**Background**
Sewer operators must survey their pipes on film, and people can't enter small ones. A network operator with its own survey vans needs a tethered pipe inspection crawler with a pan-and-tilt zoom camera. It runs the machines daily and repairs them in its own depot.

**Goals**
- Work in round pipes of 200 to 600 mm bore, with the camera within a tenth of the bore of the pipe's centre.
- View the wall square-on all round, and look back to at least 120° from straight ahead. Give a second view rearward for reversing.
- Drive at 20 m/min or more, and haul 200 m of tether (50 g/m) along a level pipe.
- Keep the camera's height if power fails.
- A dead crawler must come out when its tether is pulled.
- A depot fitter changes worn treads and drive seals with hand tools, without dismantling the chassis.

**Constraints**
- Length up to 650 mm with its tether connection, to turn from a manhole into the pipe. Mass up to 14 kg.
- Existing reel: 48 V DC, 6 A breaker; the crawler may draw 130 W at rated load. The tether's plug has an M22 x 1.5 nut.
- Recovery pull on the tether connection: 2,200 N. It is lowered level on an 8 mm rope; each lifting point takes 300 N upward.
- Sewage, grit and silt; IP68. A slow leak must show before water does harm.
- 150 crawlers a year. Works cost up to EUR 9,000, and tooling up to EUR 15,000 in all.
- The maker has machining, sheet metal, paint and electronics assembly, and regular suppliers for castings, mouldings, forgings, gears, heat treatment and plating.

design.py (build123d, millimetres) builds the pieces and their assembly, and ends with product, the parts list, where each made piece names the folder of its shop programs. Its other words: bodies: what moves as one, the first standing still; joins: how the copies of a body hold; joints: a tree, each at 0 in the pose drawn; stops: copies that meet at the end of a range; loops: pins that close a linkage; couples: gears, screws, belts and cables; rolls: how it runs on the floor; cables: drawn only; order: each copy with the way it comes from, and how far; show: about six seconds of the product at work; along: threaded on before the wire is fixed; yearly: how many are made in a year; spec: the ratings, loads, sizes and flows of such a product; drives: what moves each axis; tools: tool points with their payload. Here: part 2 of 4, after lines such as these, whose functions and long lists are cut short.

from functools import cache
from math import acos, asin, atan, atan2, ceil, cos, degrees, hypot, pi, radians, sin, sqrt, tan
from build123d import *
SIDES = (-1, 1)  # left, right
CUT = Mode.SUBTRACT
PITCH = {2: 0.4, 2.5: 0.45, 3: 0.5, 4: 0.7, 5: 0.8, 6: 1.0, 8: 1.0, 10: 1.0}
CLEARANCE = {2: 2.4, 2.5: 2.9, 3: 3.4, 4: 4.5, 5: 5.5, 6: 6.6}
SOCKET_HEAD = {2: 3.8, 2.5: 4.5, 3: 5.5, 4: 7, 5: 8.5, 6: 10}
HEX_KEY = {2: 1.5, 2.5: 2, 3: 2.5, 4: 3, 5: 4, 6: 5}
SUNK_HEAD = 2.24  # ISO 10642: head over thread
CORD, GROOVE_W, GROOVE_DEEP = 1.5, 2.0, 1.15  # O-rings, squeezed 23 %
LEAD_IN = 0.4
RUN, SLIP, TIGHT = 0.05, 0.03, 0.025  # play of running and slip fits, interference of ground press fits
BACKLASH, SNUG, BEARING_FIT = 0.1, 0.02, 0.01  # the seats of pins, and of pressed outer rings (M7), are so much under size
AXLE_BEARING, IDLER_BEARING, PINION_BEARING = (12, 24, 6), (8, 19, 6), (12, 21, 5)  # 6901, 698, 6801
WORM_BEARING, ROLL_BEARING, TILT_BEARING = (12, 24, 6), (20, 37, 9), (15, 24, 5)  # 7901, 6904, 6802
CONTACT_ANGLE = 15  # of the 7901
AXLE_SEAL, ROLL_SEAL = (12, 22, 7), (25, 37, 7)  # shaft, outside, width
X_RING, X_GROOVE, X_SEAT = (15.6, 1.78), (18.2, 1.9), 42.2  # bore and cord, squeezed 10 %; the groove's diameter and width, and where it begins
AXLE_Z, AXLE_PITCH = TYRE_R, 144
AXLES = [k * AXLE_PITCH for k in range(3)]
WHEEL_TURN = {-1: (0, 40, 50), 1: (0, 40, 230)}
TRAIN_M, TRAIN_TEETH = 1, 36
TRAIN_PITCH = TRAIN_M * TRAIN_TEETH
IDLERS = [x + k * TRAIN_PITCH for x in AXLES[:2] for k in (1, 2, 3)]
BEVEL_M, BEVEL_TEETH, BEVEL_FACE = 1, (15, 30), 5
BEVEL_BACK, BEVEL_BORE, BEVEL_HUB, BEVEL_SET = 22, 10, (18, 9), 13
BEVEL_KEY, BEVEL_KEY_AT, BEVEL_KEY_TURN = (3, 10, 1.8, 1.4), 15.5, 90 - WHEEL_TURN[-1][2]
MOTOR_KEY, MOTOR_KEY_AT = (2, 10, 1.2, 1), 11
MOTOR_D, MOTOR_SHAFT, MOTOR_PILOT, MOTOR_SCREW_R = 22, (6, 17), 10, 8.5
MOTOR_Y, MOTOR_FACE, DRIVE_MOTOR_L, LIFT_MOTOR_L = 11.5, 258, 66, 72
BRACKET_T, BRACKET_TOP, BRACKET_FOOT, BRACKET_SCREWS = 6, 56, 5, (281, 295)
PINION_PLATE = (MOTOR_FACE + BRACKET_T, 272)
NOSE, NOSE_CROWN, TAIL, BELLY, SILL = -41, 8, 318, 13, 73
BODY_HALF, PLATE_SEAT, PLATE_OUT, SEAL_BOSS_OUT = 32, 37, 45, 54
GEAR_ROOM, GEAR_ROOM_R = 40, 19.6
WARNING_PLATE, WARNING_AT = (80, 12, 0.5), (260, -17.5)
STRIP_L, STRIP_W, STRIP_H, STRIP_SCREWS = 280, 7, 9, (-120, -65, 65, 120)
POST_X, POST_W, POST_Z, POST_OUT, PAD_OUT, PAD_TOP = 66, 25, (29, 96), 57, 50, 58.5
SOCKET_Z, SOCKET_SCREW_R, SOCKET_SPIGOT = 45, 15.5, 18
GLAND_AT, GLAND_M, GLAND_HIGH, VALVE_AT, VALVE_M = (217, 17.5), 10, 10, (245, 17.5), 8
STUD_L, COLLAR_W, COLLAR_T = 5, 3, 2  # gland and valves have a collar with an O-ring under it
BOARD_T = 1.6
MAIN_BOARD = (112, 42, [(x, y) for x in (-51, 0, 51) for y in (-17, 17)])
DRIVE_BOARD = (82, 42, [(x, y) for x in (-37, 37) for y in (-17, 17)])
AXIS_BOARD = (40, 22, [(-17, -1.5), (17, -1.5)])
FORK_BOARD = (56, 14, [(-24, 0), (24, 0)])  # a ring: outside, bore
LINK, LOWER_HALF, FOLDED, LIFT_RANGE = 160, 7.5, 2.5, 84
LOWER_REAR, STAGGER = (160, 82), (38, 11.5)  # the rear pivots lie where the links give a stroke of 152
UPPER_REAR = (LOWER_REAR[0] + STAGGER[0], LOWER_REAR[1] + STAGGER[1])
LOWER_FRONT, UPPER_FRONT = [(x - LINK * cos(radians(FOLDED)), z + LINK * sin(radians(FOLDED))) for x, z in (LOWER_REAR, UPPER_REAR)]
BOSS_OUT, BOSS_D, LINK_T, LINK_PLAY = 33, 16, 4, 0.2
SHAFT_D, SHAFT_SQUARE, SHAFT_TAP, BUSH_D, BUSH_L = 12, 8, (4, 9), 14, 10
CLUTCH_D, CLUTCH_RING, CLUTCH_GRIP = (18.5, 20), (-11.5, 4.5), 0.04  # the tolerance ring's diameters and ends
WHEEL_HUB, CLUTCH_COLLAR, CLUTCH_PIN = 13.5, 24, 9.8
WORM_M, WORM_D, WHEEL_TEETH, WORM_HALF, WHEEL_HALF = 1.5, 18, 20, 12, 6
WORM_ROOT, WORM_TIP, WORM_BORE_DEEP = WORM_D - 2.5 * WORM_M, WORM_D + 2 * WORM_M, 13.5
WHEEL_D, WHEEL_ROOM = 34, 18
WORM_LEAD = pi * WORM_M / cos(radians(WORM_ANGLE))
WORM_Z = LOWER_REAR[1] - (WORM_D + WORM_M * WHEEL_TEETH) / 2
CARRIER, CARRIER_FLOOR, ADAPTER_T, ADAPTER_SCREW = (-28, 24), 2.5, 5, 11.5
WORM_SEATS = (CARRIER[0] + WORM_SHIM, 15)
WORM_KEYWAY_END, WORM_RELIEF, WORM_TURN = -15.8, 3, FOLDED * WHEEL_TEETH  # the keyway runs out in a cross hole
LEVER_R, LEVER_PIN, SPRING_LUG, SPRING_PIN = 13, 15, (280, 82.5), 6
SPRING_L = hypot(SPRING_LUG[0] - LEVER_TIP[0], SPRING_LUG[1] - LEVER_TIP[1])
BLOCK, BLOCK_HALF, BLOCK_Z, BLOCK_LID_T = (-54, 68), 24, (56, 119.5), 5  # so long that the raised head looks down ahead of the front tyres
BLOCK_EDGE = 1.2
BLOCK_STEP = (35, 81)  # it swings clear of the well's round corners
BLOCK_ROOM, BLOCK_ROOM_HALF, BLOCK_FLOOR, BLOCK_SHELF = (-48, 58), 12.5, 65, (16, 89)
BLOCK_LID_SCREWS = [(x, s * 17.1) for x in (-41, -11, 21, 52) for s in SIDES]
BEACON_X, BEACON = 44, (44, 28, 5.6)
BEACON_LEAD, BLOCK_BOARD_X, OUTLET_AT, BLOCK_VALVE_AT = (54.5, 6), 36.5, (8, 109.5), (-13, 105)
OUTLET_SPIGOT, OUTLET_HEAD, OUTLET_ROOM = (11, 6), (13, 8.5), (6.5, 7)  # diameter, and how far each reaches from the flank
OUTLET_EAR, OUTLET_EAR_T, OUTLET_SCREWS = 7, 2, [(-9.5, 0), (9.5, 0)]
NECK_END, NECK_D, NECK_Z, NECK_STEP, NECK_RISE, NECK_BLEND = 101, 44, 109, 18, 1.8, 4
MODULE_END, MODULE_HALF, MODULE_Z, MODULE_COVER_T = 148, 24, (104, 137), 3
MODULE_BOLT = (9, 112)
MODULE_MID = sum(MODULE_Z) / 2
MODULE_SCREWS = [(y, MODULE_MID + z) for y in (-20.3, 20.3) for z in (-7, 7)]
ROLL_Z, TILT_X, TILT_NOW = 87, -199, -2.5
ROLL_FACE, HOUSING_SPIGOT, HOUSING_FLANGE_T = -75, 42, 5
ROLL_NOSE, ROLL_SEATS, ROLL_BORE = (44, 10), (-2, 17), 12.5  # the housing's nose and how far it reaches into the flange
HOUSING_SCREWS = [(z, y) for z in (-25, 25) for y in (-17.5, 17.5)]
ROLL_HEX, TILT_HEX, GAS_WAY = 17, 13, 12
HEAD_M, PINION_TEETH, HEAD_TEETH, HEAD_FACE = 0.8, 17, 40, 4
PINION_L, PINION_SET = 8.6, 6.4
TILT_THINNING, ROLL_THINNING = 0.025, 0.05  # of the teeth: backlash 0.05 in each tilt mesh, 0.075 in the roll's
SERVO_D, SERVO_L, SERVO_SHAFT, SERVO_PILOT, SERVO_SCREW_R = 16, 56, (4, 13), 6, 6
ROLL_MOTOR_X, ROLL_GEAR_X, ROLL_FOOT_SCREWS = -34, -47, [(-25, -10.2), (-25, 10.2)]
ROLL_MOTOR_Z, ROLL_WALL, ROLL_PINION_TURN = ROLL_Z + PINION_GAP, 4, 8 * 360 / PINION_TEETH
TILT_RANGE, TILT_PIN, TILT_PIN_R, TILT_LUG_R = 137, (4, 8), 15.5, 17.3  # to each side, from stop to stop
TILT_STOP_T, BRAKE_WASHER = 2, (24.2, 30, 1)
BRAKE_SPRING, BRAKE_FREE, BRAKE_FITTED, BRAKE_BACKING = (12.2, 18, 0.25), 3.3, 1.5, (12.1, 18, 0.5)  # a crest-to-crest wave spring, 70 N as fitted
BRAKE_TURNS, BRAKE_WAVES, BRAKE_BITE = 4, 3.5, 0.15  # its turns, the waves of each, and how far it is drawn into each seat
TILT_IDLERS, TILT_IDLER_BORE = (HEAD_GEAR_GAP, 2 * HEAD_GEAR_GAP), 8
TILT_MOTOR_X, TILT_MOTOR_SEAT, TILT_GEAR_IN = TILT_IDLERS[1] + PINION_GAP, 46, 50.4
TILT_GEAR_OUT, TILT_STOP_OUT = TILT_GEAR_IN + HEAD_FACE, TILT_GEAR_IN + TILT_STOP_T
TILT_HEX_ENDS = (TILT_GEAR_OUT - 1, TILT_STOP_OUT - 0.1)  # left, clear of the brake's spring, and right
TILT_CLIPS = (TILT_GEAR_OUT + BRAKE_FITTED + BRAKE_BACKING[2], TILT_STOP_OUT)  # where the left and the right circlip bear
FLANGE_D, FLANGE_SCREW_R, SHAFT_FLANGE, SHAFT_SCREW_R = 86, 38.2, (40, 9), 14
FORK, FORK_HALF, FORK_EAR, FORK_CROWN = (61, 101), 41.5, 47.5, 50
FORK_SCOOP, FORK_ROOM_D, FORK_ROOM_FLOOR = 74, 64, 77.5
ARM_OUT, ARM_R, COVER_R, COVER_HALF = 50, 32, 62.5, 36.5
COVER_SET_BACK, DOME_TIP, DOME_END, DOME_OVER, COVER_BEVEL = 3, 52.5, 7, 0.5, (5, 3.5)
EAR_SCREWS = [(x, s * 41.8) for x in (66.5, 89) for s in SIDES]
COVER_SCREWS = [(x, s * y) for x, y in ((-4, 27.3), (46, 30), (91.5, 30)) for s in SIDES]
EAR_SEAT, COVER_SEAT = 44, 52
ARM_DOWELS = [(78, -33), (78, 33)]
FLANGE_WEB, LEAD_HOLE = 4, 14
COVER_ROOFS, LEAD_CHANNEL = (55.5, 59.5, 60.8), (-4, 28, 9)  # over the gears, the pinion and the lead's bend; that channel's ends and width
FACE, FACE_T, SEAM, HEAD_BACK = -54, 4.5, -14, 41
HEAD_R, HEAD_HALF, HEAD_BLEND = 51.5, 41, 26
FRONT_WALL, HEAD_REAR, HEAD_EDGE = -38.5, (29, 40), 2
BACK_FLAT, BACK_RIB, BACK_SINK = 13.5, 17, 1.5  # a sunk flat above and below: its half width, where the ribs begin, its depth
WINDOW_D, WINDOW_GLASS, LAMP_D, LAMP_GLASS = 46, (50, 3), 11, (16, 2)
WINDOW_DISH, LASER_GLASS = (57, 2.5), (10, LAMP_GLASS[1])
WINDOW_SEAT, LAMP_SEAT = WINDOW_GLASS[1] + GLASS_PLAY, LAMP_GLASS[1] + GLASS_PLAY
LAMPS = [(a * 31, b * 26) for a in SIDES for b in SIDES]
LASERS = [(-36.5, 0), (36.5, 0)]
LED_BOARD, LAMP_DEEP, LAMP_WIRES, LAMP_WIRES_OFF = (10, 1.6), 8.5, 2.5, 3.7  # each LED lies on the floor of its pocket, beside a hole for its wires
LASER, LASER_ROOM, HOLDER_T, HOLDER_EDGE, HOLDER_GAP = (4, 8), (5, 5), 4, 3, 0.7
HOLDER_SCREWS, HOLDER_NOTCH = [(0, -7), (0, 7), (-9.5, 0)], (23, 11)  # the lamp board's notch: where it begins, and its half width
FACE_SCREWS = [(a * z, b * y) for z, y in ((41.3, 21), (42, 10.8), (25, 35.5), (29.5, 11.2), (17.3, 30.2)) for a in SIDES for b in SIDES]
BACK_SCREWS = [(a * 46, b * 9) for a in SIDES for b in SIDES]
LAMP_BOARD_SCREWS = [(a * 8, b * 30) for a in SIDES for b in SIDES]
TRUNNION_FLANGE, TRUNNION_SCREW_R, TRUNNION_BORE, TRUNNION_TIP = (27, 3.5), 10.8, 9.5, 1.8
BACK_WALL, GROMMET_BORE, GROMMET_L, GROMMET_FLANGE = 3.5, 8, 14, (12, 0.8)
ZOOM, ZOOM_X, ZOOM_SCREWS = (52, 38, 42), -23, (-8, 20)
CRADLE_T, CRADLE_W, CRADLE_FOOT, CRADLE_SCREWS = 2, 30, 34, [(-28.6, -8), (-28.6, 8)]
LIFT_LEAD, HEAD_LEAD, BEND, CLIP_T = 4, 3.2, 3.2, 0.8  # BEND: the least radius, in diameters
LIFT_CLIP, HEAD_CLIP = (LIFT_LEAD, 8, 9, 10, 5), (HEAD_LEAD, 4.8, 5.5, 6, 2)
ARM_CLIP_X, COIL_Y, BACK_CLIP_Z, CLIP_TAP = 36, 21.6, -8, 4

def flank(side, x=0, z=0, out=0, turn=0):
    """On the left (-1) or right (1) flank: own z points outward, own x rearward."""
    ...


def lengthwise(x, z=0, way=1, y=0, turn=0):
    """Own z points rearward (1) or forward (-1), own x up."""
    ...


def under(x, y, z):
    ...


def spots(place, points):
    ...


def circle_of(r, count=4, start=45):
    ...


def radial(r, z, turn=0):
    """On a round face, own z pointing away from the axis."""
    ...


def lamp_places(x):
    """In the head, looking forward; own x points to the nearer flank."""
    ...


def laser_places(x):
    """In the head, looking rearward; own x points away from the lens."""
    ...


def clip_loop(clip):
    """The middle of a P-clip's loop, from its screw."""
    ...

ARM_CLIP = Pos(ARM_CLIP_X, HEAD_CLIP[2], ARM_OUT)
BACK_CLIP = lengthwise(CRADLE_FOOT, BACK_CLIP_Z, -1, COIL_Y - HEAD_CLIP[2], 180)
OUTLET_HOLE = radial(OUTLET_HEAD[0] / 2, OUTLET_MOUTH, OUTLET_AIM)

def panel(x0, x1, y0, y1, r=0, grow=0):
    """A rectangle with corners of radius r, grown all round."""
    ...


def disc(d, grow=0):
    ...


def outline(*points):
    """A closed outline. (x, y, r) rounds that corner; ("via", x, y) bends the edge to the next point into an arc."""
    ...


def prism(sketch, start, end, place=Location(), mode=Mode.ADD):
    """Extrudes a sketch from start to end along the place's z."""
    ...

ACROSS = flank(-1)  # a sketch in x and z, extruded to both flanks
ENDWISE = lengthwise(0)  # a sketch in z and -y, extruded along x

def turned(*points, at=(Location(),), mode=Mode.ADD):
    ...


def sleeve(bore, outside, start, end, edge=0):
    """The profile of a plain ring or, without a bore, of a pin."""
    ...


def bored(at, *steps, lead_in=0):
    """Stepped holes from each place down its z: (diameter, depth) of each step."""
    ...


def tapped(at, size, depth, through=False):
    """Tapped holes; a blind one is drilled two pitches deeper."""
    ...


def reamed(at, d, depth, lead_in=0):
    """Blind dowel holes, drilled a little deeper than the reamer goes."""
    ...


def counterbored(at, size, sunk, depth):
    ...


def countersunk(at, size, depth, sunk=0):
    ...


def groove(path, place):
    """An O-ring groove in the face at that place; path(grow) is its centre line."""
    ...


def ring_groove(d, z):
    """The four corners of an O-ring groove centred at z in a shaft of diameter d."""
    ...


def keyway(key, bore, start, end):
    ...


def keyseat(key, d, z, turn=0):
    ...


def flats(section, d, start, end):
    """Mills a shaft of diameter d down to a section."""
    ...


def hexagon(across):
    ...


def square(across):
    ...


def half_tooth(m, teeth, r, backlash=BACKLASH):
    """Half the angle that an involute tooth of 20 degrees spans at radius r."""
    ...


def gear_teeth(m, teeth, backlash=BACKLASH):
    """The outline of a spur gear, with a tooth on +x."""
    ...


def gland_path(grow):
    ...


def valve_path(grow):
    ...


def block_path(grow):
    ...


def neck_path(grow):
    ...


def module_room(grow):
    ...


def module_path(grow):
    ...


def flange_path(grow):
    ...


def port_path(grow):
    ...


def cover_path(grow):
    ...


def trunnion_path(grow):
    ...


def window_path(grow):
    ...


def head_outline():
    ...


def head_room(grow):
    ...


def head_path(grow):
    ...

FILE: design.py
# ---------------------------------------------------------------- lift block and rear module

def make_lift_block():
    (front, rear), (low, top) = BLOCK, BLOCK_Z
    half = BLOCK_ROOM_HALF
    boss = outline((0, BLOCK_HALF), (BOSS_D / 2 + 4, BLOCK_HALF), ("via", BOSS_D / 2 + 4 - 4 * sin(pi / 4), BLOCK_HALF + 4 - 4 * sin(pi / 4)), (BOSS_D / 2, BLOCK_HALF + 4), (BOSS_D / 2, BOSS_OUT), (0, BOSS_OUT))
    pivots = [flank(s, *at) for s in SIDES for at in (LOWER_FRONT, UPPER_FRONT)]
    with BuildPart() as p:
        prism(outline((front, low), (BLOCK_STEP[0], low), (*BLOCK_STEP, 6.5), (rear, BLOCK_STEP[1]), (rear, top), (front, top)), -BLOCK_HALF, BLOCK_HALF, ACROSS)
        chamfer([e for e in p.edges() if abs((e @ 0.5).Y) > 1 and (e @ 0.5).Z < top - 1], BLOCK_EDGE)  # it leads the block into its well
        with Locations(*pivots):
            add(Solid.revolve((Plane.XZ * boss).face(), 360, Axis.Z))
        tapped([at * Pos(0, 0, BOSS_OUT) for at in pivots], 6, 12.2)
        # Room for the roll drive, the slip ring and a board
        prism(panel(*BLOCK_ROOM, -half, half, 6.5), BLOCK_SHELF[1], top, mode=CUT)
        prism(panel(BLOCK_ROOM[0], BLOCK_SHELF[0], -half, half, 6.5), BLOCK_FLOOR, top, mode=CUT)
        groove(block_path, Pos(0, 0, top))
        tapped([Pos(x, y, top) for x, y in BLOCK_LID_SCREWS], 2.5, 6)
        tapped([Pos(x, y, BLOCK_FLOOR) for x, y in ROLL_FOOT_SCREWS], 2, 5.8)
        tapped([Pos(BLOCK_BOARD_X + x, y, BLOCK_SHELF[1]) for x, y in AXIS_BOARD[2]], 2.5, 5.2)
        bored([lengthwise(front, ROLL_Z, -1)], (HOUSING_SPIGOT, 15), lead_in=0.6)
        tapped(spots(lengthwise(front, ROLL_Z, -1), HOUSING_SCREWS), 3, 6)
        y, z = MODULE_BOLT
        tapped([lengthwise(rear, z, y=s * y) for s in SIDES], 3, 7.8)
        bored([lengthwise(rear, z)], (7, rear - BLOCK_ROOM[1]))
        bored([flank(1, *BLOCK_VALVE_AT, BLOCK_HALF)], (VALVE_M, STUD_L + 1.5), (VALVE_M - PITCH[VALVE_M], BLOCK_HALF - 6))
        outlet = flank(1, *OUTLET_AT, BLOCK_HALF)
        bored([outlet], (OUTLET_SPIGOT[0], BLOCK_HALF - half), lead_in=0.6)
        tapped(spots(outlet, OUTLET_SCREWS), 2.5, 5)
    return p.part


def make_cable_outlet():
    """The lift lead is potted in it. An O-ring on its spigot seals it and two screws aim it, so it goes in without turning."""
    (spigot, deep), (head, high), (room, roof) = OUTLET_SPIGOT, OUTLET_HEAD, OUTLET_ROOM
    x, r, middle = OUTLET_SCREWS[1][0], OUTLET_EAR / 2, head / 2 + 0.5
    c = (middle - r) / x  # the flange's edges touch its middle and its ears
    s = sqrt(1 - c ** 2)
    half = [(middle * c, -middle * s), (x + r * c, -r * s), ("via", x + r, 0), (x + r * c, r * s), (middle * c, middle * s), ("via", 0, middle)]
    with BuildPart() as p:
        turned((0, -deep), (spigot - RUN, -deep, 0.5), *ring_groove(spigot - RUN, -deep / 2), (spigot - RUN, 0), (head, 0), (head, high, 0.5), (0, high))
        prism(outline(*half, *[(*via, -a, -b) for *via, a, b in half]), 0, OUTLET_EAR_T)
        bored([under(0, 0, -deep)], (room, deep + roof))
        bored([OUTLET_HOLE], (LIFT_LEAD + 0.1, head / 2))
        bored(spots(Pos(0, 0, OUTLET_EAR_T), OUTLET_SCREWS), (CLEARANCE[2.5], OUTLET_EAR_T))
    return p.part


def make_block_lid():
    """The roll motor hangs on it and lifts out with it, which lays the board's sockets open."""
    (front, rear), top, half = BLOCK, BLOCK_LID_T, BLOCK_HALF
    motor = lengthwise(ROLL_MOTOR_X - ROLL_WALL, ROLL_MOTOR_Z - BLOCK_Z[1], -1)
    with BuildPart() as p:
        prism(outline((0, -half), (top - 4, -half), (top, 4 - half), (top, half - 4), (top - 4, half), (0, half)), front, rear, ENDWISE)
        countersunk([Pos(x, y, top) for x, y in BLOCK_LID_SCREWS], 2.5, top)
        # The motor's lug, which also pilots the lid, and the hole for the beacon's plug
        prism(panel(ROLL_MOTOR_X - ROLL_WALL, ROLL_MOTOR_X, RUN - BLOCK_ROOM_HALF, BLOCK_ROOM_HALF - RUN), motor.position.Z - SERVO_D / 2, 0)
        bored([motor], (SERVO_PILOT, ROLL_WALL))
        countersunk(spots(motor, circle_of(SERVO_SCREW_R, 2, 90)), 2, ROLL_WALL)
        bored([Pos(BEACON_LEAD[0], 0, top)], (BEACON_LEAD[1], top))
    return p.part


def make_beacon_cover():
    """The coil is potted in it, and it is bonded to the lid all round, which also seals the hole for its lead."""
    length, width, high = BEACON
    with BuildPart() as p:
        prism(panel(-length / 2, length / 2, -width / 2, width / 2, 3), 0, high)
        chamfer(p.edges().group_by(Axis.Z)[-1], 1)
        prism(panel(-18.5, 16, -3.2, 3.2, 3.2), 0, 4.2, mode=CUT)
    return p.part


def make_module_neck():
    """Own z runs rearward from the lift block; own x is up."""
    length, (y, z) = NECK_END - BLOCK[1], MODULE_BOLT
    with BuildPart() as p:
        turned(*sleeve(0, NECK_D + 1 + 2 * NECK_BLEND, NECK_STEP, length), at=[Pos(NECK_RISE, 0)])
        fillet(p.edges().group_by(Axis.Z)[0], NECK_BLEND)
        prism(panel(-20, 24, -22, 22, 12), NECK_STEP, length, mode=Mode.INTERSECT)
        turned((0, 0), (NECK_D - 5, 0, 1), (NECK_D - 5, 7), (NECK_D - 1, 7, 1.5), (NECK_D - 1, NECK_STEP), (0, NECK_STEP), at=[Pos(NECK_RISE, 0)])
        bolts = Pos(z - NECK_Z, 0, length)
        bored([bolts], (7, length))
        bored(spots(bolts, [(0, -y), (0, y)]), (CLEARANCE[3], length))
        groove(neck_path, bolts)
        groove(neck_path, under(z - NECK_Z, 0, 0))
    return p.part


def module_section():
    (low, top), half = MODULE_Z, MODULE_HALF
    return outline((low, -half), (top, -half, 10), (top, half, 10), (low, half))


def make_module_housing():
    y, z = MODULE_BOLT
    with BuildPart() as p:
        prism(module_section(), NECK_END, MODULE_END, ENDWISE)
        fillet([e for e in p.edges().group_by(Axis.X)[0] if (e @ 0.5).Z > MODULE_Z[0]], 4)
        rear = lengthwise(MODULE_END, MODULE_MID)
        prism(module_room(0), NECK_END + 5 - MODULE_END, 0, rear, CUT)
        groove(module_path, rear)
        tapped([lengthwise(MODULE_END, z, y=y) for y, z in MODULE_SCREWS], 2.5, 6)
        bored([lengthwise(NECK_END, z, -1)], (7, 6))
        bored([lengthwise(NECK_END, z, -1, s * y) for s in SIDES], (CLEARANCE[3], 5))
    return p.part


def make_module_cover():
    end = MODULE_END + MODULE_COVER_T
    with BuildPart() as p:
        prism(module_section(), MODULE_END, end, ENDWISE)
        chamfer(p.edges().group_by(Axis.X)[-1], 0.6)
        countersunk([lengthwise(end, z, y=y) for y, z in MODULE_SCREWS], 2.5, MODULE_COVER_T)
        bored([lengthwise(end, MODULE_MID)], (18, MODULE_COVER_T))
    return p.part


# ---------------------------------------------------------------- roll

def make_roll_housing():
    """Own z runs rearward from the roll flange; own x is up. Its nose reaches into the flange, with grease in the gap to keep grit from the seal."""
    seat, wide, (nose, reach) = ROLL_BEARING[1] - BEARING_FIT, ROLL_BEARING[2], ROLL_NOSE
    face, spigot = BLOCK[0] - ROLL_FACE, HOUSING_SPIGOT - RUN
    with BuildPart() as p:
        turned((seat, 0.5 - reach, LEAD_IN), (nose, 0.5 - reach, 0.8), (nose, face), (spigot, face), *ring_groove(spigot, face + 2.5), (spigot, face + 5.5, 0.5), (seat, face + 5.5, LEAD_IN),
               (seat, ROLL_SEATS[1]), (seat - 4, ROLL_SEATS[1]), (seat - 4, ROLL_SEATS[0] + wide), (seat, ROLL_SEATS[0] + wide))
        prism(panel(-30, 30, -22.5, 22.5, 5) - disc(40), face - HOUSING_FLANGE_T, face)
        bored(spots(Pos(0, 0, face), HOUSING_SCREWS), (CLEARANCE[3], HOUSING_FLANGE_T))
    return p.part


def make_roll_shaft():
    """Its bore passes the plug of the slip ring's lead."""
    (flange, thick), d, land, shoulder = SHAFT_FLANGE, ROLL_BEARING[0], ROLL_SEAL[0], ROLL_SEATS[0]
    front, rear = -ROLL_NOSE[1] - thick, -ROLL_NOSE[1]
    with BuildPart() as p:
        turned((ROLL_BORE, front, 1), (flange - RUN, front, 0.6), *ring_groove(flange - RUN, front + thick / 2), (flange - RUN, rear), (land, rear), (land, shoulder - 1), (land - 0.8, shoulder), (d, shoulder),
               (d, 26), (19.4, 26), (19.4, 32.5), (16.2, 32.5), (16.2, 33.6), (ROLL_HEX - 0.1, 33.6), (ROLL_HEX - 0.1, 35, 0.3), (ROLL_BORE, 35, LEAD_IN))
        flats(hexagon(ROLL_HEX - SLIP), d, 26, 32.5)
        bored([radial(d / 2, GAS_WAY)], (2, 6))  # lets the dry gas through to fork and head
        tapped(spots(under(0, 0, front), circle_of(SHAFT_SCREW_R)), 3, 5.2)
    return p.part


def head_gear(start, end, thinning=TILT_THINNING):
    prism(gear_teeth(HEAD_M, HEAD_TEETH, thinning), start, end)


def make_roll_gear():
    start = ROLL_GEAR_X - ROLL_FACE
    with BuildPart() as p:
        head_gear(start, start + HEAD_FACE + 0.4, ROLL_THINNING)
        turned(*sleeve(0, 24, 26, start))
        prism(hexagon(ROLL_HEX), 26, 33, mode=CUT)
    return p.part


def make_pinion():
    with BuildPart() as p:
        prism(gear_teeth(HEAD_M, PINION_TEETH, TILT_THINNING), 0, HEAD_FACE)
        turned(*sleeve(0, 10.5, HEAD_FACE, PINION_L))
        bored([Pos(0, 0, PINION_L)], (SERVO_SHAFT[0] + SLIP, PINION_L))
        tapped([radial(5.25, PINION_SET)], 2.5, 4, through=True)
    return p.part


def make_roll_bracket():
    """Holds the slip ring behind the roll shaft."""
    face, front, half, top = ROLL_MOTOR_X, ROLL_MOTOR_X - ROLL_WALL, BLOCK_ROOM_HALF - 0.1, ROLL_Z + 12
    with BuildPart() as p:
        prism(outline((front, BLOCK_FLOOR), (face + 14, BLOCK_FLOOR), (face + 14, BLOCK_FLOOR + 5), (face, BLOCK_FLOOR + 5), (face, top), (front, top)), -half, half, ACROSS)
        bored([Pos(x, y, BLOCK_FLOOR + 5) for x, y in ROLL_FOOT_SCREWS], (CLEARANCE[2], 5))
        ring = lengthwise(front, ROLL_Z, -1)
        bored([ring], (ROLL_BORE, ROLL_WALL))
        tapped(spots(ring, circle_of(9, 2, 90)), 2, ROLL_WALL, through=True)
    return p.part


def make_roll_flange():
    """Closes the fork base and joins it to the roll shaft. Own z is the fork's x."""
    seat, (nose, reach), front, rear = SHAFT_FLANGE[0], ROLL_NOSE, FORK[1], ROLL_FACE - TILT_X
    with BuildPart() as p:
        turned((58, front - 2), (FORK_ROOM_D - RUN, front - 2, 0.5), (FORK_ROOM_D - RUN, front), (FLANGE_D, front, 0.5), (FLANGE_D, rear, 1), (nose + 1, rear, 0.5), (nose + 1, rear - reach), (seat, rear - reach, 0.8),
               (seat, front + FLANGE_WEB), (FORK_BOARD[1], front + FLANGE_WEB), (FORK_BOARD[1], front, 1), (58, front))
        counterbored(spots(Pos(0, 0, rear), circle_of(FLANGE_SCREW_R)), 3, 13, rear - front)
        countersunk(spots(under(0, 0, front), circle_of(SHAFT_SCREW_R)), 3, FLANGE_WEB)
        tapped(spots(under(0, 0, front), FORK_BOARD[2]), 2.5, 6.2)
    return p.part


# ---------------------------------------------------------------- fork

def make_fork_base():
    front, rear = FORK
    with BuildPart() as p:
        prism(outline((FORK_EAR, -FORK_HALF), ("via", FORK_CROWN, 0), (FORK_EAR, FORK_HALF), (-FORK_EAR, FORK_HALF), ("via", -FORK_CROWN, 0), (-FORK_EAR, -FORK_HALF)), front, rear, ENDWISE)
        prism(disc(2 * FORK_SCOOP), -FORK_HALF, FORK_HALF, ACROSS, CUT)  # the head swings through it
        bored([lengthwise(rear)], (FORK_ROOM_D, rear - FORK_ROOM_FLOOR), lead_in=LEAD_IN)
        groove(flange_path, lengthwise(rear))
        tapped(spots(lengthwise(rear), circle_of(FLANGE_SCREW_R)), 3, 7)
        for s in SIDES:
            port = flank(s, TILT_MOTOR_X, 0, FORK_HALF)
            bored([port], (SERVO_D + 1, 12))
            groove(port_path, port)
            tapped(spots(flank(s, out=FORK_HALF), EAR_SCREWS), 3, 8.5)
            reamed(spots(flank(s, out=FORK_HALF), ARM_DOWELS), 4 - SNUG, 4)
    return p.part


def arm_outline(set_back=0):
    rear = FORK[1]
    edge = [(26, ARM_R, 40), (44, 38, 40), (60, FORK_EAR, 4), (rear - 4, FORK_EAR, 3), (rear, 41)]
    return outline((set_back, ARM_R), ("via", set_back - ARM_R, 0), (set_back, -ARM_R), *[(x, -y, *r) for x, y, *r in edge], *edge[::-1])


def arm_body():
    """What both arms of the fork have."""
    d, seat, wide = TILT_BEARING
    thick, outside = ARM_OUT - FORK_HALF, Pos(0, 0, ARM_OUT)
    prism(arm_outline(), FORK_HALF, ARM_OUT)
    for s in SIDES:  # the ears slope to the fork's round outline
        prism(outline((ARM_OUT, s * COVER_HALF), (ARM_OUT, s * FORK_EAR), (EAR_SEAT + 0.5, s * FORK_EAR)), 0, FORK[1], ENDWISE, CUT)
    counterbored(spots(outside, EAR_SCREWS), 3, ARM_OUT - EAR_SEAT, thick)
    tapped(spots(outside, COVER_SCREWS), 3, thick, through=True)
    # Bearing seat, and the groove of the X-ring with a lead-in for the trunnion
    bored([outside], (seat - BEARING_FIT, wide), (seat - 4, wide + 0.2), (d + 0.2, thick), lead_in=LEAD_IN)
    turned(*sleeve(0, X_GROOVE[0], X_SEAT, X_SEAT + X_GROOVE[1]), mode=CUT)
    bored([under(0, 0, FORK_HALF)], (d + 0.2, 0.5), lead_in=0.3)
    reamed([under(x, y, FORK_HALF) for x, y in ARM_DOWELS], 4 + SLIP, 4.5)
    groove(cover_path, outside)


def make_fork_arm():
    """The left arm, which carries the tilt drive."""
    washer = TILT_GEAR_IN - BRAKE_WASHER[2]
    with BuildPart() as p:
        arm_body()
        # Seats of the brake's washer, of the idler pins and of the motor
        bored([Pos(0, 0, ARM_OUT)], (BRAKE_WASHER[1] + 0.2, ARM_OUT - washer))
        bored([Pos(0, 0, washer)], (TILT_BEARING[1] - BEARING_FIT, 1), lead_in=0.3)
        reamed([Pos(x, 0, ARM_OUT) for x in TILT_IDLERS], 5 - SNUG, 4.7)
        bored([under(TILT_MOTOR_X, 0, FORK_HALF)], (SERVO_D + 0.5, TILT_MOTOR_SEAT - FORK_HALF), (SERVO_PILOT, ARM_OUT - FORK_HALF))
        countersunk(spots(Pos(TILT_MOTOR_X, 0, ARM_OUT), circle_of(SERVO_SCREW_R, 2, 90)), 2, ARM_OUT - TILT_MOTOR_SEAT)
    return p.part


def make_right_fork_arm():
    """It has the pin that stops the tilt, and a hole that passes the plug of the head's lead."""
    with BuildPart() as p:
        arm_body()
        reamed([Pos(-TILT_PIN_R, 0, ARM_OUT)], TILT_PIN[0] - SNUG, TILT_PIN[1] / 2)
        bored([Pos(TILT_MOTOR_X, 0, ARM_OUT)], (LEAD_HOLE, ARM_OUT - FORK_HALF), lead_in=1)
        tapped([ARM_CLIP], HEAD_CLIP[4], CLIP_TAP)
    return p.part


def make_fork_cover():
    """Its crown is a cylinder about the roll axis, and a curved ramp falls from it to the arm's tip."""
    rear, top = FORK[1], COVER_R + DOME_OVER
    run, drop, (start, end, wide) = DOME_END + ARM_R, top - DOME_TIP, LEAD_CHANNEL
    dome_r = (run ** 2 + drop ** 2) / (2 * drop)
    on_dome = lambda x: (x, top - dome_r + sqrt(dome_r ** 2 - (x - DOME_END) ** 2))
    ramp = outline(on_dome(-ARM_R - 2), ("via", *on_dome(-ARM_R / 2)), on_dome(DOME_END), (-ARM_R - 2, top))
    with BuildPart() as p:
        prism(arm_outline(COVER_SET_BACK) & panel(-ARM_R - 1, rear + 1, -COVER_HALF, COVER_HALF), ARM_OUT, COVER_R + 1)
        prism(disc(2 * COVER_R), -ARM_R, rear, ENDWISE * Rot(0, 0, 180), Mode.INTERSECT)
        prism(ramp, -COVER_HALF, COVER_HALF, ACROSS, CUT)
        run, drop = COVER_BEVEL
        prism(outline((rear - 2 * run, COVER_R + drop), (rear + run, COVER_R - 2 * drop), (rear + run, COVER_R + drop)), -COVER_HALF, COVER_HALF, ACROSS, CUT)
        counterbored(spots(Pos(0, 0, COVER_R), COVER_SCREWS), 3, COVER_R - COVER_SEAT, COVER_R - ARM_OUT)
        # Room for the gears, and a channel for the wires
        for room, roof in zip((cover_path(-2.5), panel(-9.5, rear - 6, -9.5, 9.5, 9.5), panel(start, end, -wide / 2, wide / 2, wide / 2)), COVER_ROOFS):
            prism(room, ARM_OUT, roof, mode=CUT)
    return p.part


def trunnion_body(hexagon_end, clip):
    """A cone of 15 degrees leads the X-ring and the bearing onto its land."""
    (flange, thick), d, end = TRUNNION_FLANGE, TILT_BEARING[0], clip + TRUNNION_TIP
    turned((TRUNNION_BORE, HEAD_HALF - thick, LEAD_IN), (flange - RUN, HEAD_HALF - thick, 0.3), (flange - RUN, HEAD_HALF), (d, HEAD_HALF), (d, ARM_OUT - 1.1), (d - 0.6, ARM_OUT), (d - 0.6, hexagon_end),
           (12, hexagon_end), (12, end), (TRUNNION_BORE, end, LEAD_IN))
    turned(*sleeve(11.5, d, clip - 0.1, clip + 1), mode=CUT)  # DIN 471 12 x 1
    flats(hexagon(TILT_HEX - SLIP), d, ARM_OUT, hexagon_end)
    countersunk(spots(Pos(0, 0, HEAD_HALF), circle_of(TRUNNION_SCREW_R)), 2, thick)


def make_trunnion():
    """The left one. The tilt gear slides on its hexagon, under the brake's spring."""
    with BuildPart() as p:
        trunnion_body(TILT_HEX_ENDS[0], TILT_CLIPS[0])
    return p.part


def make_right_trunnion():
    """Short, so that the head's lead has room to bend into it. The brake's spring draws its circlip onto the tilt stop, which centres the head."""
    with BuildPart() as p:
        trunnion_body(TILT_HEX_ENDS[1], TILT_CLIPS[1])
    return p.part


def make_tilt_stop():
    """Sits on the right trunnion. Its lug meets the arm's pin at both ends of the tilt, so the head's lead cannot be wound up."""
    half, r = pi - radians(TILT_RANGE) - asin(TILT_PIN[0] / 2 / TILT_PIN_R), TILT_LUG_R
    with BuildPart() as p:
        with BuildSketch(mode=Mode.PRIVATE) as s:
            Circle(10)
            add(outline((0, 0), (r * cos(half), -r * sin(half)), ("via", r, 0), (r * cos(half), r * sin(half))))
            fillet([v for v in s.vertices() if abs(v.Y) > 1 and hypot(v.X, v.Y) < 11], 2.2)
        prism(s.sketch, TILT_GEAR_IN, TILT_STOP_OUT)
        turned(*sleeve(0, TILT_BEARING[0] + 2.5, ARM_OUT, TILT_GEAR_IN))
        prism(hexagon(TILT_HEX), ARM_OUT, 55, mode=CUT)
    return p.part


def make_tilt_gear():
    """It drags on the brake's washer with 0.24 N m, twice what the head's weight turns it with, so the head never falls through the backlash."""
    with BuildPart() as p:
        head_gear(TILT_GEAR_IN, TILT_GEAR_OUT)
        prism(hexagon(TILT_HEX), ARM_OUT, 55, mode=CUT)
    return p.part


def make_tilt_idler():
    with BuildPart() as p:
        head_gear(ARM_OUT + 0.4, ARM_OUT + 5.1)
        bored([Pos(0, 0, ARM_OUT + 5.1)], (TILT_IDLER_BORE, 4.7), lead_in=LEAD_IN)
    return p.part


# ---------------------------------------------------------------- head

def make_face_plate():
    face = lengthwise(FACE, way=-1)
    with BuildPart() as p:
        prism(head_outline(), FACE, FACE + FACE_T, ENDWISE)
        chamfer(p.edges().group_by(Axis.X)[0], 2.5)
        turned((0, 0), (WINDOW_DISH[0], 0), (WINDOW_D, -WINDOW_DISH[1]), (WINDOW_D, -FACE_T), (0, -FACE_T), at=[face], mode=CUT)
        bored(spots(face, LAMPS), (LAMP_D, FACE_T), lead_in=2.5)
        bored(spots(face, LASERS), (2.5, FACE_T))
        countersunk(spots(face, FACE_SCREWS), 2, FACE_T, sunk=0.2)
    return p.part

def make_head_shell():
    """Its front wall is the heat sink of the LEDs."""
    start = FACE + FACE_T
    front, wall = lengthwise(start, way=-1), FRONT_WALL - start
    with BuildPart() as p:
        prism(head_outline(), start, SEAM, ENDWISE)
        # Inside, with the seats of glasses and seals
        prism(head_room(0), FRONT_WALL, SEAM, ENDWISE, CUT)
        groove(head_path, lengthwise(SEAM))
        bored([front], (WINDOW_GLASS[0] + 0.2, WINDOW_SEAT), (40, wall))
        groove(window_path, front * Pos(0, 0, -WINDOW_GLASS[1]))
        bored(spots(front, LAMPS), (LAMP_GLASS[0] + 0.2, LAMP_SEAT), (14, LAMP_GLASS[1] + GROOVE_DEEP), (LED_BOARD[0] + 0.1, LAMP_DEEP))
        bored([at * Pos(LAMP_WIRES_OFF, 0) for at in lamp_places(start + LAMP_DEEP)], (LAMP_WIRES, wall - LAMP_DEEP))
        bored(spots(front, LASERS), (LASER_GLASS[0] + 0.2, LAMP_SEAT), (7.5, LASER_GLASS[1] + GROOVE_DEEP), (3, wall))
        bored(laser_places(FRONT_WALL), LASER_ROOM)
        tapped([at for place in laser_places(FRONT_WALL) for at in spots(place, HOLDER_SCREWS)], 2, 4.6)
        tapped(spots(front, FACE_SCREWS), 2, 4.6)
        tapped(spots(lengthwise(FRONT_WALL), LAMP_BOARD_SCREWS), 2.5, 5.2)
        tapped(spots(lengthwise(SEAM), BACK_SCREWS), 3, 7)
    return p.part


def make_laser_holder():
    """Three screws draw it onto wave washers and tip it by 2 degrees each way. Both beams are set parallel on a target at 3 m before the head is shut."""
    (_, half), (tail, _), e = *HOLDER_SCREWS[1:], HOLDER_EDGE
    with BuildPart() as p:
        prism(panel(tail - e, e, -half - e, half + e, e), 0, HOLDER_T)
        bored([Pos(0, 0, HOLDER_T)], (LASER[0] + SLIP, HOLDER_T), lead_in=0.3)
        bored(spots(Pos(0, 0, HOLDER_T), HOLDER_SCREWS), (CLEARANCE[2], HOLDER_T))
    return p.part


def back_section(*cheek):
    """The section of the head's back, with a sunk flat between its corner ribs."""
    half, high = HEAD_REAR
    quarter = [(high - BACK_SINK, BACK_FLAT, 6.5), (high, BACK_RIB, 5), (high, half, 10), *cheek]
    side = quarter + [(-z, y, r) for z, y, r in quarter[::-1]]
    return outline(*side, *[(-z, -y, r) for z, y, r in side])


def make_head_back():
    (half, high), (flange, thick), shoulder = HEAD_REAR, TRUNNION_FLANGE, SEAM + 8
    with BuildPart() as p:
        prism(disc(3 * HEAD_R), SEAM, shoulder, ENDWISE)
        prism(back_section((17, half, 6.5), (17, HEAD_HALF + 5, 2)), shoulder, HEAD_BACK, ENDWISE)  # with cheeks for the trunnions
        fillet(p.faces().filter_by(Axis.X).sort_by(Axis.X)[1].inner_wires()[0].edges(), 4)
        for s in SIDES:
            prism(panel(16, HEAD_BACK, -25, 25), half, HEAD_R, flank(s), CUT)
        prism(head_outline(), SEAM, HEAD_BACK, ENDWISE, Mode.INTERSECT)
        chamfer(p.edges().group_by(Axis.X)[-1], HEAD_EDGE)
        counterbored(spots(lengthwise(shoulder + 4), BACK_SCREWS), 3, 7.5, 12)
        # Inside
        prism(panel(BACK_WALL - high, high - BACK_WALL, BACK_WALL - half, half - BACK_WALL, 8.5), SEAM, CRADLE_FOOT, ENDWISE, CUT)
        tapped(spots(lengthwise(CRADLE_FOOT, way=-1), CRADLE_SCREWS), 2.5, 4.4)
        tapped([BACK_CLIP], HEAD_CLIP[4], CLIP_TAP)
        for s in SIDES:
            bored([flank(s, out=HEAD_HALF)], (flange, thick), (TRUNNION_BORE, HEAD_HALF - half + 4))
            groove(trunnion_path, flank(s, out=HEAD_HALF - thick))
            tapped(spots(flank(s, out=HEAD_HALF - thick), circle_of(TRUNNION_SCREW_R)), 2, 5.2)
    return p.part


def make_cradle():
    top, t, foot = -ZOOM[2] / 2, CRADLE_T, CRADLE_FOOT
    with BuildPart() as p:
        prism(outline((-14, top), (-14, top - t), (foot - t, top - t, t), (foot - t, -32.5), (foot, -32.5), (foot, top, 2 * t)), -CRADLE_W / 2, CRADLE_W / 2, ACROSS)
        bored([Pos(x, 0, top) for x in ZOOM_SCREWS], (CLEARANCE[2.5], t))
        bored(spots(lengthwise(foot), CRADLE_SCREWS), (CLEARANCE[2.5], t))
    return p.part


# ---------------------------------------------------------------- circuit boards

def bare_board(sketch, holes):
    with BuildPart(mode=Mode.PRIVATE) as p:
        prism(sketch, 0, BOARD_T)
        bored(spots(Pos(0, 0, BOARD_T), holes), (2.7, BOARD_T))
    return p.part


def board_outline(board):
    length, width, _ = board
    return panel(-length / 2, length / 2, -width / 2, width / 2, 3)


def make_main_board():
    return bare_board(board_outline(MAIN_BOARD), MAIN_BOARD[2])


def make_drive_board():
    return bare_board(board_outline(DRIVE_BOARD), DRIVE_BOARD[2])


def make_axis_board():
    return bare_board(board_outline(AXIS_BOARD), AXIS_BOARD[2])


def make_fork_board():
    outside, bore, holes = FORK_BOARD
    return bare_board(disc(outside) - disc(bore), holes)


def lamp_board_outline():
    """A ring round the lens, inside the lamps' wires, notched for the holders of the lasers."""
    start, half = HOLDER_NOTCH
    return (head_room(-0.4) & disc(82)) - disc(36) - [Rot(0, 0, turn) * panel(start, HEAD_R, -half, half, 2) for turn in (0, 180)]


def make_lamp_board():
    return bare_board(lamp_board_outline(), LAMP_BOARD_SCREWS)


# ---------------------------------------------------------------- bought parts

@cache
def ring(bore, outside, start, end, edge=0):
    with BuildPart() as p:
        turned(*sleeve(bore, outside, start, end, edge))
    return p.part


def screw_body(size, length, head, top, key):
    with BuildPart() as p:
        turned((0, -length), (size, -length, 0.12 * size), *head, (0, top))
        prism(hexagon(key), top - 0.45 * size, top, mode=CUT)
    return p.part


@cache
def cap_screw(size, length):
    d = SOCKET_HEAD[size]
    return screw_body(size, length, [(size, 0), (d, 0), (d, size, 0.1 * size)], size, HEX_KEY[size])


@cache
def sunk_screw(size, length):
    d = SUNK_HEAD * size
    return screw_body(size, length, [(size, (size - d) / 2), (d, 0)], 0, 0.65 * size)


@cache
def button_screw(size, length):
    d, high = {3: 5.7, 4: 7.6, 5: 9.5, 6: 10.5}[size], 0.55 * size
    with BuildPart() as p:
        revolve(Plane.XZ * outline((0, -length), (0.4 * size, -length), (size / 2, 0.1 * size - length), (size / 2, 0), (d / 2, 0), (d / 2, 0.15 * high), ("via", 0.39 * d, 0.68 * high), (0.23 * d, high), (0, high)), Axis.Z)
        prism(hexagon(0.62 * size), 0.3 * high, high, mode=CUT)
    return p.part


@cache
def set_screw(size, length):
    return screw_body(size, length, [(size, 0)], 0, size / 2)


@cache
def lock_nut():
    with BuildPart() as p:
        prism(hexagon(8), 0, 4.7)
        turned((0, 4.7), (7.5, 4.7), (6.4, 6.2), (0, 6.2))
        bored([Pos(0, 0, 6.2)], (5, 6.2))
    return p.part


def dowel(d, length):
    return ring(0, d, 0, length, 0.3)


def inner_ring(bore, outside, wide):
    return ring(bore, bore + 0.32 * (outside - bore), 0, wide, 0.3)


def outer_ring(bore, outside, wide):
    return ring(bore + 0.36 * (outside - bore), outside, 0, wide, 0.3)


@cache
def angular_rings(bore, outside, wide):
    """The inner and the outer ring, which is backed at z = 0."""
    small, large = [(bore + outside) / 2 + s * wide * tan(radians(CONTACT_ANGLE)) for s in SIDES]
    with BuildPart() as inner:
        turned((bore, 0, 0.3), (small - SLIP, 0), (large - SLIP, wide), (bore, wide, 0.3))
    with BuildPart() as outer:
        turned((small, 0), (outside, 0, 0.3), (outside, wide, 0.3), (large, wide))
    return inner.part, outer.part


@cache
def lip_seal(shaft, outside, wide):
    """Two sprung lips back to back, with grease between them: one holds the water out, the other the gas in."""
    half = [(outside, 0, 0.3), (outside - 2.4, 0), (outside - 2.4, wide / 2 - 0.6), (shaft + 2.6, wide / 2 - 0.6), (shaft + 2.6, 0.3), (shaft + 1, 0.3), (shaft - 0.3, 1.2), (shaft + 1, wide / 2 - 0.6)]
    with BuildPart() as p:
        turned(*half, *[(d, wide - z, *edge) for d, z, *edge in half[::-1]])
    return p.part


@cache
def x_ring():
    """As it lies in its groove, with two lips on the trunnion."""
    r, middle = X_RING[1] / 2, X_GROOVE[0] / 2 - X_RING[1] / 2
    with BuildPart() as p:
        with BuildSketch(Plane.XZ * Pos(middle, X_SEAT + X_GROOVE[1] / 2)):
            Rectangle(1.4 * r, 1.4 * r)
            with GridLocations(1.1 * r, 1.1 * r, 2, 2):
                Circle(0.45 * r)
        revolve(axis=Axis.Z)
    return p.part


@cache
def slit_ring(bore, outside, start, end):
    """It opens to go into its groove, or over a lead that has its plug on."""
    with BuildPart() as p:
        prism(disc(outside) - disc(bore) - panel(0, outside, -0.1, 0.1), start, end)
    return p.part


@cache
def o_ring(bore, cord=CORD):
    with BuildPart() as p:
        Torus((bore + cord) / 2, cord / 2)
    return p.part


@cache
def cord_ring(path):
    """An O-ring as it lies in the groove of a face at z = 0."""
    line = Pos(0, 0, CORD / 2 - GROOVE_DEEP) * path(0).face().outer_wire()
    with BuildPart() as p:
        add(Solid.sweep(Face(Wire.make_circle(CORD / 2, Plane(line @ 0, z_dir=line % 0))), line))
    return p.part


@cache
def key(wide, length):
    with BuildPart() as p:
        prism(panel(-length / 2, length / 2, -wide / 2, wide / 2, wide / 2), 0, wide)
    return p.part


@cache
def circlip(bore, outside, thick):
    with BuildPart() as p:
        prism(disc(outside) - disc(bore) - panel(0, outside, -0.8, 0.8), 0, thick)
    return p.part


def make_flanged_bush():
    with BuildPart() as p:
        turned((SHAFT_D, -BUSH_L), (BUSH_D, -BUSH_L, 0.3), (BUSH_D, 0), (17, 0), (17, 1), (SHAFT_D, 1, 0.3))
    return p.part


@cache
def motor_case(d, length, pilot, shaft, size, holes):
    """Gearhead, motor and encoder behind the face at z = 0."""
    with BuildPart() as p:
        turned((0, -length), (d - 1, -length, 0.5), (d - 1, 6 - length), (d, 6 - length), (d, -0.45 * length), (d - 1, -0.45 * length + 0.5), (d, -0.45 * length + 1), (d, 0, 0.2), (pilot - SLIP, 0), (pilot - SLIP, 1.4),
               (shaft + SLIP, 1.4), (shaft + SLIP, -8), (shaft + 3, -8), (shaft + 3, -10), (0, -10))
        bored(spots(Location(), holes), (size, 5))
    return p.part


def output_shaft(d, length):
    """With the shoulder that keeps it in the gearhead."""
    turned((0, -10), (d + 2, -10), (d + 2, -8), (d, -8), (d, length, 0.3), (0, length))


@cache
def motor_output(d, length):
    with BuildPart() as p:
        output_shaft(d, length)
        prism(panel(d / 2 - 0.5, d, -d, d), 4, length, mode=CUT)
    return p.part


@cache
def keyed_output(d, length):
    with BuildPart() as p:
        output_shaft(d, length)
        keyseat(MOTOR_KEY, d, MOTOR_KEY_AT)
    return p.part


def make_worm_wheel():
    """Throated: its teeth wrap the worm and touch it along lines, at 420 MPa when the clutch slips."""
    pitch_r, centres = WORM_M * WHEEL_TEETH / 2, LOWER_REAR[1] - WORM_Z
    throat = WORM_D / 2 - WORM_M
    rim = sqrt(throat ** 2 - (centres - WHEEL_D / 2) ** 2)

    def gap(z):
        """The space between two teeth, z off the middle plane."""
        wrap, root = asin(2 * z / WORM_D), centres - sqrt((WORM_TIP / 2 + WORM_M / 4) ** 2 - z ** 2)
        middle = pi / WHEEL_TEETH + WORM_LEAD * wrap / (2 * pi * pitch_r)
        shift = 0.8 * WORM_D / 2 * (1 - cos(wrap)) * tan(radians(20)) / pitch_r
        radii = [root + (WHEEL_D / 2 + 0.3 - root) * k / 5 for k in range(6)]
        left, right = [[Vector(r * cos(a), r * sin(a), z) for r in radii for a in [middle + s * (pi / WHEEL_TEETH - half_tooth(WORM_M, WHEEL_TEETH, r) - shift)]] for s in SIDES]
        return Wire([Edge.make_spline(left), Edge.make_line(left[-1], right[-1]), Edge.make_spline(right[::-1]), Edge.make_line(right[0], left[0])])

    with BuildPart() as p:
        revolve(Plane.XZ * outline((0, -WHEEL_HUB), (12.5, -WHEEL_HUB), (12.5, -WHEEL_HALF), (WHEEL_D / 2, -WHEEL_HALF), (WHEEL_D / 2, -rim), ("via", centres - throat, 0), (WHEEL_D / 2, rim),
                                   (WHEEL_D / 2, WHEEL_HALF), (0, WHEEL_HALF)), Axis.Z)
        space = Solid.make_loft([gap(k * (WHEEL_HALF + 0.2) / 2) for k in range(-2, 3)])
        with PolarLocations(0, WHEEL_TEETH):
            add(space, mode=CUT)
        bored([Pos(0, 0, WHEEL_HALF)], (CLUTCH_D[1], WHEEL_HALF + WHEEL_HUB), lead_in=LEAD_IN)
    return p.part


def bevel_gear(teeth, mate):
    """Straight teeth and their root cone. The apex is the origin; the gear lies along +z, with a tooth on +x."""
    cone, reach = atan2(teeth, mate), BEVEL_M * hypot(teeth, mate) / 2
    virtual, small = teeth / cos(cone), 1 - BEVEL_FACE / reach
    back_r = BEVEL_M * virtual / 2
    along, up = Vector(sin(cone), 0, cos(cone)), Vector(cos(cone), 0, -sin(cone))
    radii = [back_r + BEVEL_M * h for h in (-1.5, -0.6, 0, 0.5, 0.9)]
    corners = [(r, s * half_tooth(BEVEL_M, virtual, r, 1.5 * BACKLASH)) for s in SIDES for r in radii[::-s]]
    heel = [along * reach + up * (r * cos(a) - back_r) + Vector(0, r * sin(a), 0) for r, a in corners]
    with PolarLocations(0, teeth):
        add(Solid.make_loft([Wire.make_polygon(heel), Wire.make_polygon([v * small for v in heel])], ruled=True))
    root = along * (reach + 0.05) - up * 1.25 * BEVEL_M
    return (2 * root.X * (small - 0.01), root.Z * (small - 0.01)), (2 * root.X, root.Z)


def make_bevel_pinion():
    """Its shoulder bears on the bearing round its hub."""
    d, shoulder, end = PINION_BEARING[0] + BEARING_FIT, AXLES[2] - PINION_PLATE[1], AXLES[2] - PINION_PLATE[0] - 1
    with BuildPart() as p:
        toe, heel = bevel_gear(*BEVEL_TEETH)
        turned((0, toe[1]), toe, heel, (d + 1.4, shoulder - 0.2), (d + 1.4, shoulder), (d, shoulder), (d, end, 0.3), (0, end))
        bored([Pos(0, 0, end)], (MOTOR_SHAFT[0] + SLIP, end), lead_in=0.3)
        keyway(MOTOR_KEY, MOTOR_SHAFT[0], AXLES[2] - MOTOR_FACE - MOTOR_KEY_AT - MOTOR_KEY[1] / 2 - 0.5, end)
    return p.part


def make_bevel_wheel():
    """A key drives the axle; the set screw on the key only keeps the wheel on its shoulder."""
    hub, back, hub_end = BEVEL_HUB[0], BEVEL_BACK - MOTOR_Y, BEVEL_HUB[1] - MOTOR_Y
    with BuildPart() as p:
        toe, heel = bevel_gear(*BEVEL_TEETH[::-1])
        turned((0, hub_end), (hub, hub_end), (hub, toe[1] + 0.6), (toe[0] - 0.6, toe[1] + 0.6), toe, heel, (22, back), (0, back))
        bored([Pos(0, 0, back)], (BEVEL_BORE, back - hub_end), lead_in=0.3)
        keyway(BEVEL_KEY, BEVEL_BORE, hub_end, back)
        tapped([radial(hub / 2, BEVEL_SET - MOTOR_Y)], 3, 4, through=True)
    return p.part


def make_spring_tube():
    with BuildPart() as p:
        turned((0, 10), (15, 10, 1), (15, 56, 1), (6 + SLIP, 56), (6 + SLIP, 17), (0, 17))
        prism(panel(-6, 6, -6, 16, 6), -2.8, 2.8, ACROSS)
        bored([flank(-1, out=3)], (SPRING_PIN + 0.1, 6))
    return p.part


def make_spring_rod():
    with BuildPart() as p:
        turned(*sleeve(0, 6, 19, SPRING_L - 9))
        prism(panel(-3, 3, -2.8, 2.8), SPRING_L - 9, SPRING_L - 4)
        prism(disc(12), -2.8, 2.8, flank(-1, 0, SPRING_L))
        bored([flank(-1, 0, SPRING_L, 3)], (SPRING_PIN + 0.1, 6))
    return p.part


def make_slip_ring_stator():
    with BuildPart() as p:
        turned((5 + SLIP, 0), (23, 0), (23, 2), (12.5, 2), (12.5, 15), (0, 15), (0, 10), (5 + SLIP, 10))
        bored(spots(Pos(0, 0, 2), circle_of(9, 2, 90)), (CLEARANCE[2], 2))
    return p.part


def make_modem():
    with BuildPart() as p:
        prism(panel(-34, 3, -18, 18, 2), 0, BOARD_T)
        prism(panel(-30, -6, -15, 15, 1), BOARD_T, 8)
        bored([Pos(0, y, BOARD_T) for y in (-MOTOR_Y, MOTOR_Y)], (2.7, BOARD_T))
    return p.part


def make_tether_insert():
    with BuildPart() as p:
        turned(*sleeve(0, 16 - RUN, 2, 14))
        turned(*sleeve(0, 1.5, 14, 22), at=spots(Location(), circle_of(4.5, 6)))
        prism(panel(6.4, 7.8, -1, 1), 14, 24)
    return p.part


def sealed_stud(size, path):
    """A thread, and a collar with the groove of an O-ring under it."""
    turned((0, -STUD_L), (size, -STUD_L), (size, 0), (size + 2 * COLLAR_W, 0), (size + 2 * COLLAR_W, COLLAR_T, 0.3), (0, COLLAR_T))
    groove(path, under(0, 0, 0))
    prism(hexagon(size + 2), COLLAR_T, COLLAR_T + 3)


def make_gland():
    with BuildPart() as p:
        sealed_stud(GLAND_M, gland_path)
        turned((0, COLLAR_T), (10.5, COLLAR_T), (10.5, GLAND_HIGH, 1.5), (0, GLAND_HIGH))
        bored([Pos(0, 0, GLAND_HIGH)], (LIFT_LEAD + 0.1, GLAND_HIGH + STUD_L))
    return p.part


def make_valve():
    with BuildPart() as p:
        sealed_stud(VALVE_M, valve_path)
        turned((0, COLLAR_T), (8.5, COLLAR_T), (8.5, 9, 0.8), (0, 9))
    return p.part


@cache
def p_clip(clip):
    bore, outside, drop, wide, screw = clip
    loop = clip_loop(clip) * lengthwise(wide / 2)
    with BuildPart() as p:
        prism(panel(-wide / 2, wide / 2, -drop, wide / 2), 0, CLIP_T)
        prism(disc(outside - 0.1), -wide, 0, loop)
        bored([loop], (bore, wide))
        bored([Pos(0, 0, CLIP_T)], (CLEARANCE[screw], CLIP_T))
    return p.part


def make_trunnion_grommet():
    """Two of them line the way of the head's lead from end to end, and their flared mouths keep it off the metal's edges."""
    (flange, thick), bore, seat = GROMMET_FLANGE, GROMMET_BORE / 2, (TRUNNION_BORE + 2 * SNUG) / 2
    with BuildPart() as p:
        revolve(Plane.XZ * outline((bore, -GROMMET_L, 0.5), (seat, -GROMMET_L), (seat, 0), (flange / 2, 0), (flange / 2, thick), (bore, thick, 1.5)), Axis.Z)
        prism(panel(-0.1, 0.1, 0, flange), -GROMMET_L, thick, mode=CUT)
    return p.part


def make_brake_spring():
    """Flat wire, coiled so that each crest bears on a trough of the next turn; pressed together, about z = 0."""
    (bore, outside, thick), high, steps = BRAKE_SPRING, BRAKE_FITTED + 2 * BRAKE_BITE, round(8 * BRAKE_WAVES)
    pitch = high / BRAKE_TURNS
    along = [turn + k / steps for turn in range(BRAKE_TURNS) for k in range(1, steps)]
    wire = [(2 * pi * t, int(t) * pitch + (pitch - thick - SNUG) * sin(pi * BRAKE_WAVES * t) ** 2 + (SNUG - high) / 2) for t in along]
    edges = [Edge.make_spline([Vector(d / 2 * cos(a), d / 2 * sin(a), z) for a, z in wire]) for d in (bore, outside)]
    with BuildPart() as p:
        add(Solid.extrude(Face.make_surface_from_curves(*edges), (0, 0, thick)))
    return p.part


def make_warning_plate():
    """It reads: NOT FOR EXPLOSIVE GAS. MEASURE BEFORE AND DURING EACH SURVEY."""
    length, width, thick = WARNING_PLATE
    with BuildPart() as p:
        prism(panel(-length / 2, length / 2, -width / 2, width / 2, 1.5), 0, thick)
    return p.part


def make_rear_camera():
    with BuildPart() as p:
        turned((0, -22), (16, -22), (16, -2), (21, -2), (21, 0), (18 - RUN, 0), (18 - RUN, 3), (8, 3), (8, 2.5), (0, 2.5))
    return p.part


def make_zoom_module():
    length, wide, high = ZOOM
    with BuildPart() as p:
        prism(panel(-high / 2, high / 2, -wide / 2, wide / 2, 3), ZOOM_X, ZOOM_X + length, ENDWISE)
        turned((0, 0), (33, 0), (33, 21, 0.5), (28, 21), (24, 19), (0, 19), at=[lengthwise(ZOOM_X, way=-1)])
        bored([under(x, 0, -high / 2) for x in ZOOM_SCREWS], (2.5, 4))
    return p.part


def make_led():
    """On its metal-core board, which has a notch for the wires."""
    d, thick = LED_BOARD
    with BuildPart() as p:
        prism(disc(d) - panel(LAMP_WIRES_OFF - 1, d, -1, 1, 1), 0, thick)
        prism(square(3.5), thick, thick + 0.8)
        turned((0, thick), (3, thick), (3, thick + 2, 0.8), (0, thick + 2))
    return p.part


def make_reflector():
    d, high = LED_BOARD[0], LAMP_DEEP - LED_BOARD[1] - LAMP_GLASS[1] - 0.1
    with BuildPart() as p:
        turned((5.2, 0), (6.2, 0), (d, high - 1), (d, high), (d - 0.8, high), (5.2, 0.3))
    return p.part


def female(size, places, depth):
    return [{"male": False, "d": size, "pitch": PITCH[size], "from": list(at.position), "to": list((at * Pos(0, 0, -depth)).position)} for at in places]


def stud(size):
    return [{"male": True, "d": size, "pitch": PITCH[size], "from": [0, 0, 0], "to": [0, 0, -STUD_L]}]


MOTOR_HOLES, SERVO_HOLES = tuple(circle_of(MOTOR_SCREW_R)), tuple(circle_of(SERVO_SCREW_R, 2, 90))


if __name__ == "__main__":
    # Places that several copies share
    wheels = [flank(s, x, AXLE_Z, turn=t) for s in SIDES for x, t in zip(AXLES, WHEEL_TURN[s])]
    hubs = [flank(s, x, AXLE_Z) for s in SIDES for x in AXLES]
    idlers = [flank(s, x, AXLE_Z, turn=180 / TRAIN_TEETH * round(x / TRAIN_PITCH)) for s in SIDES for x in IDLERS]
    axle_seats = [at * Pos(0, 0, z) for at in hubs for z in (BODY_HALF - AXLE_BEARING[2], GEAR_ROOM)]
    motors = [lengthwise(MOTOR_FACE, AXLE_Z, y=s * MOTOR_Y) for s in SIDES]
    pinions = [lengthwise(AXLES[2], AXLE_Z, -1, s * MOTOR_Y, s * 90) for s in SIDES]
    bevels = [flank(s, AXLES[2], AXLE_Z, MOTOR_Y, -s * 90) for s in SIDES]
    posts = [flank(s, POST_X) for s in SIDES]
    strips = [Location((LOWER_REAR[0], s * (PLATE_OUT - STRIP_W / 2), SILL), (0, 0, 90 - s * 90)) for s in SIDES]
    tail, modem = lengthwise(TAIL, SOCKET_Z), Pos(MOTOR_FACE + BRACKET_T / 2, 0, BRACKET_TOP)
    lower, upper = flank(-1, *LOWER_REAR, turn=-FOLDED), flank(-1, *UPPER_REAR, turn=-FOLDED)
    carrier = Pos(LOWER_REAR[0], 0, WORM_Z)
    worm = lengthwise(LOWER_REAR[0], WORM_Z, turn=WORM_TURN)
    adapter = lengthwise(LOWER_REAR[0] + CARRIER[0], WORM_Z)
    lift_motor = adapter * Pos(0, 0, -ADAPTER_T)
    worm_seats = [carrier * lengthwise(WORM_SEATS[0]), carrier * lengthwise(WORM_SEATS[1] + WORM_BEARING[2], way=-1)]  # face to face
    pinion_seats = [lengthwise(PINION_PLATE[1], AXLE_Z, -1, s * MOTOR_Y) for s in SIDES]
